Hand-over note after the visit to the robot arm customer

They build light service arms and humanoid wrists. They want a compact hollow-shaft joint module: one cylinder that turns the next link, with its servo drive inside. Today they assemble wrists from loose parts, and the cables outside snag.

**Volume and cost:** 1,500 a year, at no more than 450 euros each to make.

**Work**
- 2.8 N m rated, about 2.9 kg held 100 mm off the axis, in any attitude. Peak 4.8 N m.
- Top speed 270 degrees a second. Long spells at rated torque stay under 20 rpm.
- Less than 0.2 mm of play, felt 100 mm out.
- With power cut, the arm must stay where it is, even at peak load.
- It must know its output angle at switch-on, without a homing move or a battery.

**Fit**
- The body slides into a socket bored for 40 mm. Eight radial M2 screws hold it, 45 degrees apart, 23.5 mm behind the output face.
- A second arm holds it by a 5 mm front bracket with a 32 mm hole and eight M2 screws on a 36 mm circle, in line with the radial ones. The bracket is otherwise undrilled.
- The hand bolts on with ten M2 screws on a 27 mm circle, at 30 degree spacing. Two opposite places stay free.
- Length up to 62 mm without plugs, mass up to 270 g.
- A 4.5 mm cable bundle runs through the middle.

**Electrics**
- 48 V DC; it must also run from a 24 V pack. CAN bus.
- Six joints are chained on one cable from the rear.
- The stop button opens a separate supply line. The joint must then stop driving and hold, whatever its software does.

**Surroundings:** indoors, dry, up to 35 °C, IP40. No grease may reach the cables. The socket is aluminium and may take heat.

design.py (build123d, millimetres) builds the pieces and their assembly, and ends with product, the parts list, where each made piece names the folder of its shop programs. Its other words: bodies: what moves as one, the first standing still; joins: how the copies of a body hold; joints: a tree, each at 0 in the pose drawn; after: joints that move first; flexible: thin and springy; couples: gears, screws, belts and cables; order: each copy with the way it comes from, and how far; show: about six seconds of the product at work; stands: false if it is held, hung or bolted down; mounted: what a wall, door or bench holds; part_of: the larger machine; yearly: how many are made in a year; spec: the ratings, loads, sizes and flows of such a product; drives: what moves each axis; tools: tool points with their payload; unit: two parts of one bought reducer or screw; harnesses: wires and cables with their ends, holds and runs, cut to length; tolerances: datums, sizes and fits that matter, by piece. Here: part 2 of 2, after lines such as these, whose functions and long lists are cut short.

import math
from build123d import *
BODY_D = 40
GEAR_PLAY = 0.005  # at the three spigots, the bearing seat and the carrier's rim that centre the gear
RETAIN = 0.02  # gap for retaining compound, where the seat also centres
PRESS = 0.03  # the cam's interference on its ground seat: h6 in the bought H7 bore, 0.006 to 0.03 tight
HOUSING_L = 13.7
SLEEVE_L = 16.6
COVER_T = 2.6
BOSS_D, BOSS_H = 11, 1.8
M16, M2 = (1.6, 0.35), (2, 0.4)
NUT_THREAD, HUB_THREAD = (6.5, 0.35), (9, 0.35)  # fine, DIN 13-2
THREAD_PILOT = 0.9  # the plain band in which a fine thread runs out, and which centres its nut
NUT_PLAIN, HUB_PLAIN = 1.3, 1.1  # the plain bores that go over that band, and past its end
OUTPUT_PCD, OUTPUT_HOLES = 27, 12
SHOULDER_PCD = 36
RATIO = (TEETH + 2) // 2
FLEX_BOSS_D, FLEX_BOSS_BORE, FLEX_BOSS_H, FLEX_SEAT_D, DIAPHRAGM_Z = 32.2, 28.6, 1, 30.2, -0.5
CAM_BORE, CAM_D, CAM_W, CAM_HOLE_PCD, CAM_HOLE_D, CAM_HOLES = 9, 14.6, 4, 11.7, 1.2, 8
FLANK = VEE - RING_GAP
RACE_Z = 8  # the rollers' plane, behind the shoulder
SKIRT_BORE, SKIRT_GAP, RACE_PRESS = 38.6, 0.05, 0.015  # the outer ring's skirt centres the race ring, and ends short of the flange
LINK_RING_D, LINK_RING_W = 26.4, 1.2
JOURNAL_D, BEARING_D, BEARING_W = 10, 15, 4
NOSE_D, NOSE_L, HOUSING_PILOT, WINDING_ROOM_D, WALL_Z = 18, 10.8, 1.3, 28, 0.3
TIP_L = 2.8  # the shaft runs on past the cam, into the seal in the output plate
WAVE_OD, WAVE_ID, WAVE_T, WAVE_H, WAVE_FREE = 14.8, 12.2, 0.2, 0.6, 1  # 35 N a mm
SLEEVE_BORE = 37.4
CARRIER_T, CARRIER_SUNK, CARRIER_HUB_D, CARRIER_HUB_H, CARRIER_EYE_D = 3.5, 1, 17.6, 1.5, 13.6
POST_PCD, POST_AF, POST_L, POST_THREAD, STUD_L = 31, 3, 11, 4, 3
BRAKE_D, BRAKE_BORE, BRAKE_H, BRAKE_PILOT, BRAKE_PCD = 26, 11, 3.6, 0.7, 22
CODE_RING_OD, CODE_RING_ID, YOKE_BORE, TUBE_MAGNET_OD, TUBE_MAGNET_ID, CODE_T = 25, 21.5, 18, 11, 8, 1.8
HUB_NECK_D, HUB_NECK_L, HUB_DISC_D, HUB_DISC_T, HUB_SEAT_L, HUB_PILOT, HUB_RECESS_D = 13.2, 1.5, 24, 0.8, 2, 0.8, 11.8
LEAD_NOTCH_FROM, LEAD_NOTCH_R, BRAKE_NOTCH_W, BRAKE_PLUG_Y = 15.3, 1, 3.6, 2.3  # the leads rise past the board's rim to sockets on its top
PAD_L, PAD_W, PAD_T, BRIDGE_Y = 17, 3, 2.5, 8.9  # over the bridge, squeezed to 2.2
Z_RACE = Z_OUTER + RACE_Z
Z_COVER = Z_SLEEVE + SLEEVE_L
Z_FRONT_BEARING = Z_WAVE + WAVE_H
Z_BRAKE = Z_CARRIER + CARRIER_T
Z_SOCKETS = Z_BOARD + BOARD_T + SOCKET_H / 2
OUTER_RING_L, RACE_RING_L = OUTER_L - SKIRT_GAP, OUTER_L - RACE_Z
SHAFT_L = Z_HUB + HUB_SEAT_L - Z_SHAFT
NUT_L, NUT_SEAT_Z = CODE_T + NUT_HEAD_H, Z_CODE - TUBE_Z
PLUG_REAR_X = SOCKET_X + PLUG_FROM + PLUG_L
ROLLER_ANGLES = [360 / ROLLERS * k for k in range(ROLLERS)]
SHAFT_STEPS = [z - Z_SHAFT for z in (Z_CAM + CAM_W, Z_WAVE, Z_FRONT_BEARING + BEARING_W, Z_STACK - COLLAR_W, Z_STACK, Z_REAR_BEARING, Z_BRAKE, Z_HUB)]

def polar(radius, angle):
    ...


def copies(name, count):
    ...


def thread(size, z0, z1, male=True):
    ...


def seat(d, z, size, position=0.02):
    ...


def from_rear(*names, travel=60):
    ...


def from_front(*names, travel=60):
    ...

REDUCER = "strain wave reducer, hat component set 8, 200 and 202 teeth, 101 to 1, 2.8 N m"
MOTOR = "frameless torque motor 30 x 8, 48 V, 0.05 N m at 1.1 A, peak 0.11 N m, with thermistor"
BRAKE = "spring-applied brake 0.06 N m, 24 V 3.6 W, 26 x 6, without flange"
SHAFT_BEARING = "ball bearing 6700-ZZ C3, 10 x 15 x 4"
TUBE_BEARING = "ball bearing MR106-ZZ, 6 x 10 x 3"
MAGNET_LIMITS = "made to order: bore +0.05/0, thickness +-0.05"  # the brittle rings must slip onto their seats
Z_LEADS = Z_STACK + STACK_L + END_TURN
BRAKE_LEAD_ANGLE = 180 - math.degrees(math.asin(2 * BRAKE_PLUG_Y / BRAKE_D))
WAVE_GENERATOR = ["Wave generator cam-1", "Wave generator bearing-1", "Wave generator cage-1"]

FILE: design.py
product = {
    "name": "Hollow-shaft robot joint module, 40 mm, 101 to 1",
    "yearly": 1500,
    "pieces": {
        "Output plate": {"folder": "output_plate", "material": "aluminium 7075-T6", "finish": "polished aluminium"},
        "Cable tube": {"folder": "cable_tube", "material": "stainless steel 303", "finish": "stainless steel",
                       "threads": [thread(NUT_THREAD, NUT_SEAT_Z + THREAD_PILOT, NUT_SEAT_Z + NUT_L)]},
        "Inner ring": {"folder": "inner_ring", "material": "bearing steel 100Cr6", "finish": "ground steel"},
        "Outer ring": {"folder": "outer_ring", "material": "bearing steel 100Cr6", "finish": "#cdd0d5 polished steel"},
        "Race ring": {"folder": "race_ring", "material": "bearing steel 100Cr6", "finish": "ground steel"},
        "Motor housing": {"folder": "motor_housing", "material": "aluminium 6061-T6", "finish": "satin anodised aluminium"},
        "Motor shaft": {"folder": "motor_shaft", "material": "alloy steel 42CrMo4", "finish": "ground steel",
                        "threads": [thread(HUB_THREAD, SHAFT_STEPS[7] + THREAD_PILOT, SHAFT_L)]},
        "Bearing carrier": {"folder": "bearing_carrier", "material": "aluminium 6061-T6", "finish": "aluminium"},
        "Magnetic shield": {"folder": "magnetic_shield", "material": "free-cutting steel 11SMnPb30", "finish": "nickel"},
        "Encoder hub": {"folder": "encoder_hub", "material": "stainless steel 303", "finish": "stainless steel",
                        "threads": [thread(HUB_THREAD, HUB_PLAIN, HUB_SEAT_L, male=False)]},
        "Encoder yoke": {"folder": "encoder_yoke", "material": "free-cutting steel 11SMnPb30", "finish": "blackened steel"},
        "Magnet nut": {"folder": "magnet_nut", "material": "brass C360", "finish": "brass", "threads": [thread(NUT_THREAD, NUT_PLAIN, NUT_L, male=False)]},
        "Driver board": {"folder": "driver_board", "material": "FR4", "finish": "green"},
        "Electronics housing": {"folder": "electronics_housing", "material": "aluminium 6061-T6", "finish": "polished aluminium"},
        "Rear cover": {"folder": "rear_cover", "material": "aluminium 6061-T6", "finish": "polished aluminium"},
        "Circular spline": {"bought": REDUCER, "material": "ductile iron", "finish": "#868482 matt iron", "grams": 12.3},
        "Flexspline": {"bought": REDUCER, "material": "alloy steel", "finish": "#9a9a9c steel", "grams": 8.8},
        "Wave generator cam": {"bought": REDUCER, "material": "alloy steel", "finish": "bright steel", "grams": 2.8},
        "Wave generator bearing": {"bought": REDUCER, "material": "bearing steel", "finish": "bright steel", "grams": 2},
        "Wave generator cage": {"bought": REDUCER, "material": "PA6", "finish": "#d9c9a0 plastic", "grams": 0.1},
        "Stator": {"bought": MOTOR, "material": "laminated silicon steel", "finish": "steel", "grams": 16.4},
        "Windings": {"bought": MOTOR, "material": "copper, potted", "finish": "copper", "grams": 9},
        "Rotor": {"bought": MOTOR, "material": "steel ring with neodymium magnets", "finish": "nickel", "grams": 8},
        "Brake body": {"bought": BRAKE, "material": "mild steel S235", "finish": "zinc steel", "grams": 9.2},
        "Brake coil": {"bought": BRAKE, "material": "copper, potted", "finish": "copper", "grams": 2.2},
        "Brake spring": {"bought": BRAKE, "material": "spring steel", "finish": "bright steel", "grams": 0.03},
        "Brake armature": {"bought": BRAKE, "material": "mild steel S235", "finish": "grey steel", "grams": 2.5},
        "Brake disc": {"bought": BRAKE, "material": "steel disc with linings", "finish": "black linings", "grams": 0.7},
        "Motor encoder magnet": {"bought": f"encoder ring magnet {CODE_RING_OD} x {CODE_RING_ID} x {CODE_T}, 4 sinusoidal poles on its rim, bonded neodymium, 0.76 T, {MAGNET_LIMITS}",
                                 "material": "neodymium", "finish": "dark grey paint", "grams": 1.4},
        "Output encoder magnet": {"bought": f"ring magnet {TUBE_MAGNET_OD} x {TUBE_MAGNET_ID} x {CODE_T}, magnetised across, neodymium N45H, 1.35 T, {MAGNET_LIMITS}",
                                  "material": "neodymium", "finish": "nickel", "grams": 0.6},
        "Roller": {"bought": "cylindrical bearing roller 2 x 1.9, grade G1, sorted in steps of 0.001", "material": "bearing steel", "finish": "bright steel", "grams": 0.046},
        "Shaft bearing inner": {"bought": SHAFT_BEARING, "material": "bearing steel", "finish": "ground steel", "grams": 0.8},
        "Shaft bearing outer": {"bought": SHAFT_BEARING, "material": "bearing steel", "finish": "ground steel", "grams": 1.1},
        "Tube bearing inner": {"bought": TUBE_BEARING, "material": "bearing steel", "finish": "ground steel", "grams": 0.3},
        "Tube bearing outer": {"bought": TUBE_BEARING, "material": "bearing steel", "finish": "ground steel", "grams": 0.4},
        "Wave washer": {"bought": f"wave spring washer {WAVE_OD} x {WAVE_ID} x {WAVE_T}, free height {WAVE_FREE}, 14 N as fitted", "material": "spring steel", "finish": "bright steel",
                        "grams": 0.09, "flexible": True},
        "Output seal": {"bought": "rotary shaft seal 30 x 32 x 2, springless, nbr, moulded to order", "material": "rubber NBR", "finish": "black rubber", "grams": 0.3},
        "Shaft seal": {"bought": "rotary shaft seal 10 x 14 x 3, springless, nbr", "material": "rubber NBR", "finish": "black rubber", "grams": 0.4},
        "Tip seal": {"bought": "rotary shaft seal 9 x 13 x 3, springless, nbr", "material": "rubber NBR", "finish": "black rubber", "grams": 0.35},
        "Spline O-ring": {"bought": "ORING 22x0.6"},
        "Flange O-ring": {"bought": "ORING 30.2x0.6"},
        "Race O-ring": {"bought": "ORING 31x0.6"},
        "Thermal pad": {"bought": f"thermal gap pad {PAD_L} x {PAD_W} x {PAD_T}, self-adhesive", "material": "silicone rubber", "finish": "grey rubber", "grams": 0.6},
        "Motor plug": {"bought": "crimp plug housing Molex Pico-Lock 504051-0501", "material": "PA6", "finish": "black plastic", "grams": 0.1},
        "Brake plug": {"bought": "crimp plug housing Molex Pico-Lock 504051-0201", "material": "PA6", "finish": "black plastic", "grams": 0.05},
        "Board standoff": {"bought": "male-female hexagon standoff M2 x 11 + 3, 3 across flats, brass", "material": "brass", "finish": "brass", "grams": 0.7,
                           "threads": [thread(M2, 0, -STUD_L), thread(M2, POST_L, POST_L - POST_THREAD, male=False)]},
        # The dowels are a push fit, shut in between blind holes. Screws, standoffs, encoder hub and magnet nut go on with removable thread locker.
        "Output dowel": {"bought": "ISO2338 2x8"},
        "Housing dowel": {"bought": "ISO2338 2x8"},
        "Plate screw": {"bought": "button head socket screw M2x8, A2", "material": "stainless steel", "finish": "stainless steel", "grams": 0.25, "threads": [thread(M2, 0, -8)]},
        "Cover screw": {"bought": "button head socket screw M2x25, A2", "material": "stainless steel", "finish": "stainless steel", "grams": 0.57, "threads": [thread(M2, 0, -25)]},
        "Board screw": {"bought": "button head socket screw M2x4, A2", "material": "stainless steel", "finish": "stainless steel", "grams": 0.15, "threads": [thread(M2, 0, -4)]},
        "Ring screw": {"bought": "countersunk screw DIN 965 M1.6x16, A2-70", "material": "stainless steel", "finish": "stainless steel", "grams": 0.23, "threads": [thread(M16, -1, -16)]},
        "Brake screw": {"bought": "countersunk screw DIN 965 M1.6x10, A2", "material": "stainless steel", "finish": "stainless steel", "grams": 0.15, "threads": [thread(M16, -1, -10)]},
        "Spline screw": {"bought": "ISO4762 M1.6x5"},
        "Carrier screw": {"bought": "ISO4762 M1.6x6"},
    },
    "bodies": {
        "housing": ["Motor housing-1"],
        "output": ["Output plate-1", "Cable tube-1", "Circular spline-1", "Inner ring-1", "Output dowel-1", "Output encoder magnet-1", "Tube bearing inner-1",
                   "Magnet nut-1", "Tip seal-1", *copies("Spline O-ring", 2), *copies("Plate screw", 2), *copies("Spline screw", 4)],
        "rotor": ["Motor shaft-1", "Rotor-1", *WAVE_GENERATOR, "Brake disc-1", "Encoder hub-1", "Encoder yoke-1", "Motor encoder magnet-1",
                  *copies("Shaft bearing inner", 2)],
    },
    "joins": [
        ["Stator-1", "Motor housing-1", "glue"],
        ["Rotor-1", "Motor shaft-1", "glue"],
        ["Motor encoder magnet-1", "Encoder yoke-1", "glue"],
        ["Output encoder magnet-1", "Magnet nut-1", "glue"],
        ["Thermal pad-1", "Rear cover-1", "glue"],
        # Retaining compound, each against a shoulder. The rear shaft bearing takes the cam's 12 N of thrust both ways; the front one floats.
        ["Cable tube-1", "Output plate-1", "glue"],
        ["Encoder yoke-1", "Encoder hub-1", "glue"],
        ["Shaft bearing outer-2", "Bearing carrier-1", "glue"],
        ["Tube bearing outer-1", "Rear cover-1", "glue"],
        ["Wave generator cam-1", "Motor shaft-1", "press"],
        ["Shaft bearing inner-1", "Motor shaft-1", "press"],
        ["Shaft bearing inner-2", "Motor shaft-1", "press"],
        ["Shaft seal-1", "Motor housing-1", "press"],
        ["Tip seal-1", "Output plate-1", "press"],
        ["Output seal-1", "Outer ring-1", "press"],
        ["Race ring-1", "Outer ring-1", "press"],
    ],
    # The seats that hold the motor shaft and the gear on one axis, and the outsides that slide into the socket
    "tolerances": {
        "Motor housing": {"features": [seat(FLEX_SEAT_D - GEAR_PLAY, -HOUSING_PILOT / 2, "js6"), seat(BEARING_D + GEAR_PLAY, -BEARING_W, "JS6"),
                                       seat(SLEEVE_BORE, HOUSING_L - CARRIER_SUNK / 2, "JS6"), seat(BODY_D, HOUSING_L / 2, "f7")]},
        "Bearing carrier": {"features": [seat(SLEEVE_BORE - GEAR_PLAY, CARRIER_T / 2, "js6"), seat(BEARING_D + RETAIN, 0, "JS6")]},
        "Motor shaft": {"features": [seat(CAM_BORE + PRESS, TIP_L + CAM_W / 2, "h6")]},
        "Outer ring": {"features": [seat(SKIRT_BORE, RACE_Z + RACE_RING_L / 2, "JS5"), seat(BODY_D, OUTER_RING_L / 2, "f7")]},
        "Race ring": {"features": [seat(SKIRT_BORE + RACE_PRESS, RACE_RING_L / 2, "js5")]},
        "Electronics housing": {"features": [seat(BODY_D, SLEEVE_L / 2, "f7")]},
        "Rear cover": {"features": [seat(BODY_D, COVER_T / 2, "f7")]},
    },
    "joints": [
        {"name": "output", "type": "hinge", "on": "housing", "moves": "output", "at": [0, 0, Z_RACE], "axis": [0, 0, 1]},
        {"name": "rotor", "type": "hinge", "on": "housing", "moves": "rotor", "at": [0, 0, Z_FRONT_BEARING + BEARING_W / 2], "axis": [0, 0, 1]},
    ],
    "couples": [{"follows": "rotor", "drive": "output", "ratio": RATIO, "between": ["Wave generator bearing-1", "Circular spline-1"], "unit": True}],
    # 0.05 N m, less 0.005 for the shaft's two seals, x 101 x 65 % gives 2.95 N m; the drive limits the peak to the gear's 4.8 N m, at 1.7 A.
    # 2.8 N m is rated at 20 rpm, and the full 45 rpm at half that torque. With the gear's drag the brake holds 9 N m.
    "drives": [{"joint": "output", "by": ["Stator-1", "Rotor-1"], "rated": 2.8, "peak": 4.8, "speed": 270, "brake": True}],
    "tools": [{"on": "Output plate-1", "at": [0, 0, 0], "payload_kg": 2.9}],  # what the rated torque balances at 100 mm, put on the flange
    # VIN, 24 to 48 V, 8 A: from the robot's fused supply through J1, and on to the next joint through J2, on four 2 A contacts a pole, beside RUN and the CAN pair.
    # Six joints at full power take 4.5 A at 48 V, and 7.7 A at the 28 V that full speed needs.
    # VM, this joint's share, 1.5 A at most: behind fuse F1 (2 A), with 40 uF of ceramic capacitors. The supply stays on in a stop and takes the braking energy.
    # Should VM pass 55 V, as with a pulled plug, the bridge lets go and the brake closes. D1 clamps at 82 V; all that VM reaches bears 100 V, but U3, which has a clamp of its own.
    # RUN, 24 to 48 V, 0.1 A a joint: the supply by way of the robot's stop button. Behind fuse F2 (125 mA) it alone feeds the gate driver U2 and the brake.
    # With the button open the gates fall and the springs close the brake, whatever the controller does and whatever the motor returns to VM.
    # +3V3, 0.3 A: from the step-down converter U3, for the controller U1, the CAN transceiver U4 and the angle sensors.
    # Motor, 1.1 A, 1.7 A peak: bridge Q1 to Q6, socket J3, harness Motor, which also brings its thermistor to an input of U1.
    # Brake, 0.15 A, pulsed down to 24 V to lift and 12 V to stay lifted: switch Q7, socket J4, harness Brake.
    # Encoders: U5 (output) and U6 (motor), under the board, beside their magnets.
    "harnesses": [
        {"name": "Motor", "after": "Windings-1",
         "ends": {"motor": {"on": "Windings-1", "by": "lead", "at": [LINK_RING_D / 2, 0, Z_LEADS], "out": [0.5, 0, 1], "row": [0, -1, 0], "pitch": 1},
                  "drive": {"board": "Driver board-1", "ref": "J3", "drawn": "Motor plug-1", "at": [PLUG_REAR_X, 0, Z_SOCKETS], "out": [1, 0, 0], "after": "Motor plug-1"}},
         "runs": [["motor", 22, "drive"]],
         "wires": [["PHASE_W", "motor.1", "drive.5", "AWG28 PTFE blue", 1.1], ["PHASE_V", "motor.2", "drive.4", "AWG28 PTFE green", 1.1],
                   ["PHASE_U", "motor.3", "drive.3", "AWG28 PTFE yellow", 1.1], ["GND", "motor.4", "drive.2", "AWG28 PTFE black", 0.001],
                   ["T_MOTOR", "motor.5", "drive.1", "AWG28 PTFE white", 0.001]]},
        {"name": "Brake", "after": "Brake plug-1",
         "ends": {"coil": {"on": "Brake body-1", "by": "lead", "at": [*polar(BRAKE_D / 2, BRAKE_LEAD_ANGLE), Z_BRAKE + 1.4], "out": [-1, 0, 0], "row": [0, 1, 0], "pitch": 1},
                  "drive": {"board": "Driver board-1", "ref": "J4", "drawn": "Brake plug-1", "at": [-PLUG_REAR_X, BRAKE_PLUG_Y, Z_SOCKETS], "out": [-1, 0, 0]}},
         "runs": [["coil", 18, "drive"]],
         "wires": [["V_RUN", "coil.1", "drive.1", "AWG28 PTFE red", 0.15], ["BRAKE", "coil.2", "drive.2", "AWG28 PTFE brown", 0.15]]},
    ],
    "order": [
        {"put": ["Motor housing-1"]},
        from_front("Shaft seal-1"),
        from_rear("Stator-1", "Windings-1"),
        from_rear("Wave washer-1", "Housing dowel-2"),
        {"group": "shaft", "steps": [
            {"put": ["Motor shaft-1"]},
            from_rear("Rotor-1"),
            from_front("Shaft bearing inner-1", "Shaft bearing outer-1"),
            from_rear("Shaft bearing inner-2", "Shaft bearing outer-2")]},
        from_rear("@shaft"),
        from_rear("Bearing carrier-1"),
        from_rear(*copies("Carrier screw", 4)),
        from_front("Flange O-ring-1", "Housing dowel-1"),
        {"group": "gear head", "steps": [  # in a nest that holds both rings on centre
            {"put": ["Outer ring-1"]},
            from_front("Output seal-1"),
            from_front("Inner ring-1"),
            *[{"put": [f"Roller-{k + 1}"], "path": [[*polar(FLANK, angle), FLANK], [0, 0, 10]]} for k, angle in enumerate(ROLLER_ANGLES)],
            from_rear("Race ring-1"),  # pressed home on two guide pins; the bearing is now one unit, and its drag is measured
            from_rear("Race O-ring-1"),
            from_rear("Flexspline-1")]},
        from_front("@gear head"),
        from_front(*copies("Ring screw", 8)),  # finger-tight
        from_front(*WAVE_GENERATOR),  # into the flexspline's open end, with the shaft's rear end on an anvil and no teeth in mesh
        from_front("Spline O-ring-2", "Output dowel-1"),
        from_front("Circular spline-1"),  # eased into mesh while the shaft turns slowly
        from_front(*copies("Spline screw", 4)),  # these and the eight ring screws are tightened crosswise, with the shaft still turning
        from_rear(*copies("Board standoff", 4)),
        from_rear("Brake body-1", "Brake coil-1", *copies("Brake spring", 3), "Brake armature-1", "Brake disc-1"),
        from_rear("Magnetic shield-1"),
        from_rear(*copies("Brake screw", 3)),
        {"group": "code wheel", "steps": [{"put": ["Encoder hub-1"]}, from_rear("Encoder yoke-1"), from_rear("Motor encoder magnet-1")]},
        from_rear("@code wheel"),  # 0.4 N m, with the shaft's tip in a soft collet
        from_front("Spline O-ring-1"),
        {"group": "output plate", "steps": [{"put": ["Output plate-1"]}, from_rear("Cable tube-1"), from_rear("Tip seal-1")]},
        from_front("@output plate"),
        from_front(*copies("Plate screw", 2)),
        {"group": "magnet nut", "steps": [{"put": ["Magnet nut-1"]}, from_front("Output encoder magnet-1")]},
        from_rear("@magnet nut"),  # 0.15 N m
        from_rear("Driver board-1"),
        from_rear(*copies("Board screw", 4)),
        {"put": ["Motor plug-1"], "from": [1, 0, 0], "travel": 5},  # from the side, in full view
        {"put": ["Brake plug-1"], "from": [-1, 0, 0], "travel": 5},
        from_rear("Electronics housing-1"),
        {"group": "cover", "steps": [{"put": ["Rear cover-1"]}, from_front("Tube bearing inner-1", "Tube bearing outer-1"), from_front("Thermal pad-1")]},
        from_rear("@cover"),
        from_rear(*copies("Cover screw", 4)),
    ],
    "show": [{"move": {"output": 90}, "seconds": 1}, {"move": {"output": -90}, "seconds": 1.4},
             {"move": {"output": 270}, "seconds": 2.2}, {"move": {"output": 0}, "seconds": 1.8}],
    "stands": False,
    "mounted": ["Motor housing-1"],
    "part_of": "robot arm",
    # Heat: about 11 W at rated torque, from the stator through its bond and from the board through its pad, into the housing and on into the link.
    "spec": {"size": [BODY_D, BODY_D, Z_COVER + COVER_T + BOSS_H], "volts": 48,
             "watts": 36,  # an estimate of the input at full torque and full speed together
             "grams": 220,
             "mates": [["Output plate-1", f"PCD {OUTPUT_PCD}"], ["Outer ring-1", f"PCD {SHOULDER_PCD}"]],
             "loads": [{"joint": "output", "newton_metres": 4.8}, {"on": "Output plate-1", "newtons": 29, "way": [1, 0, 0]}]},
}
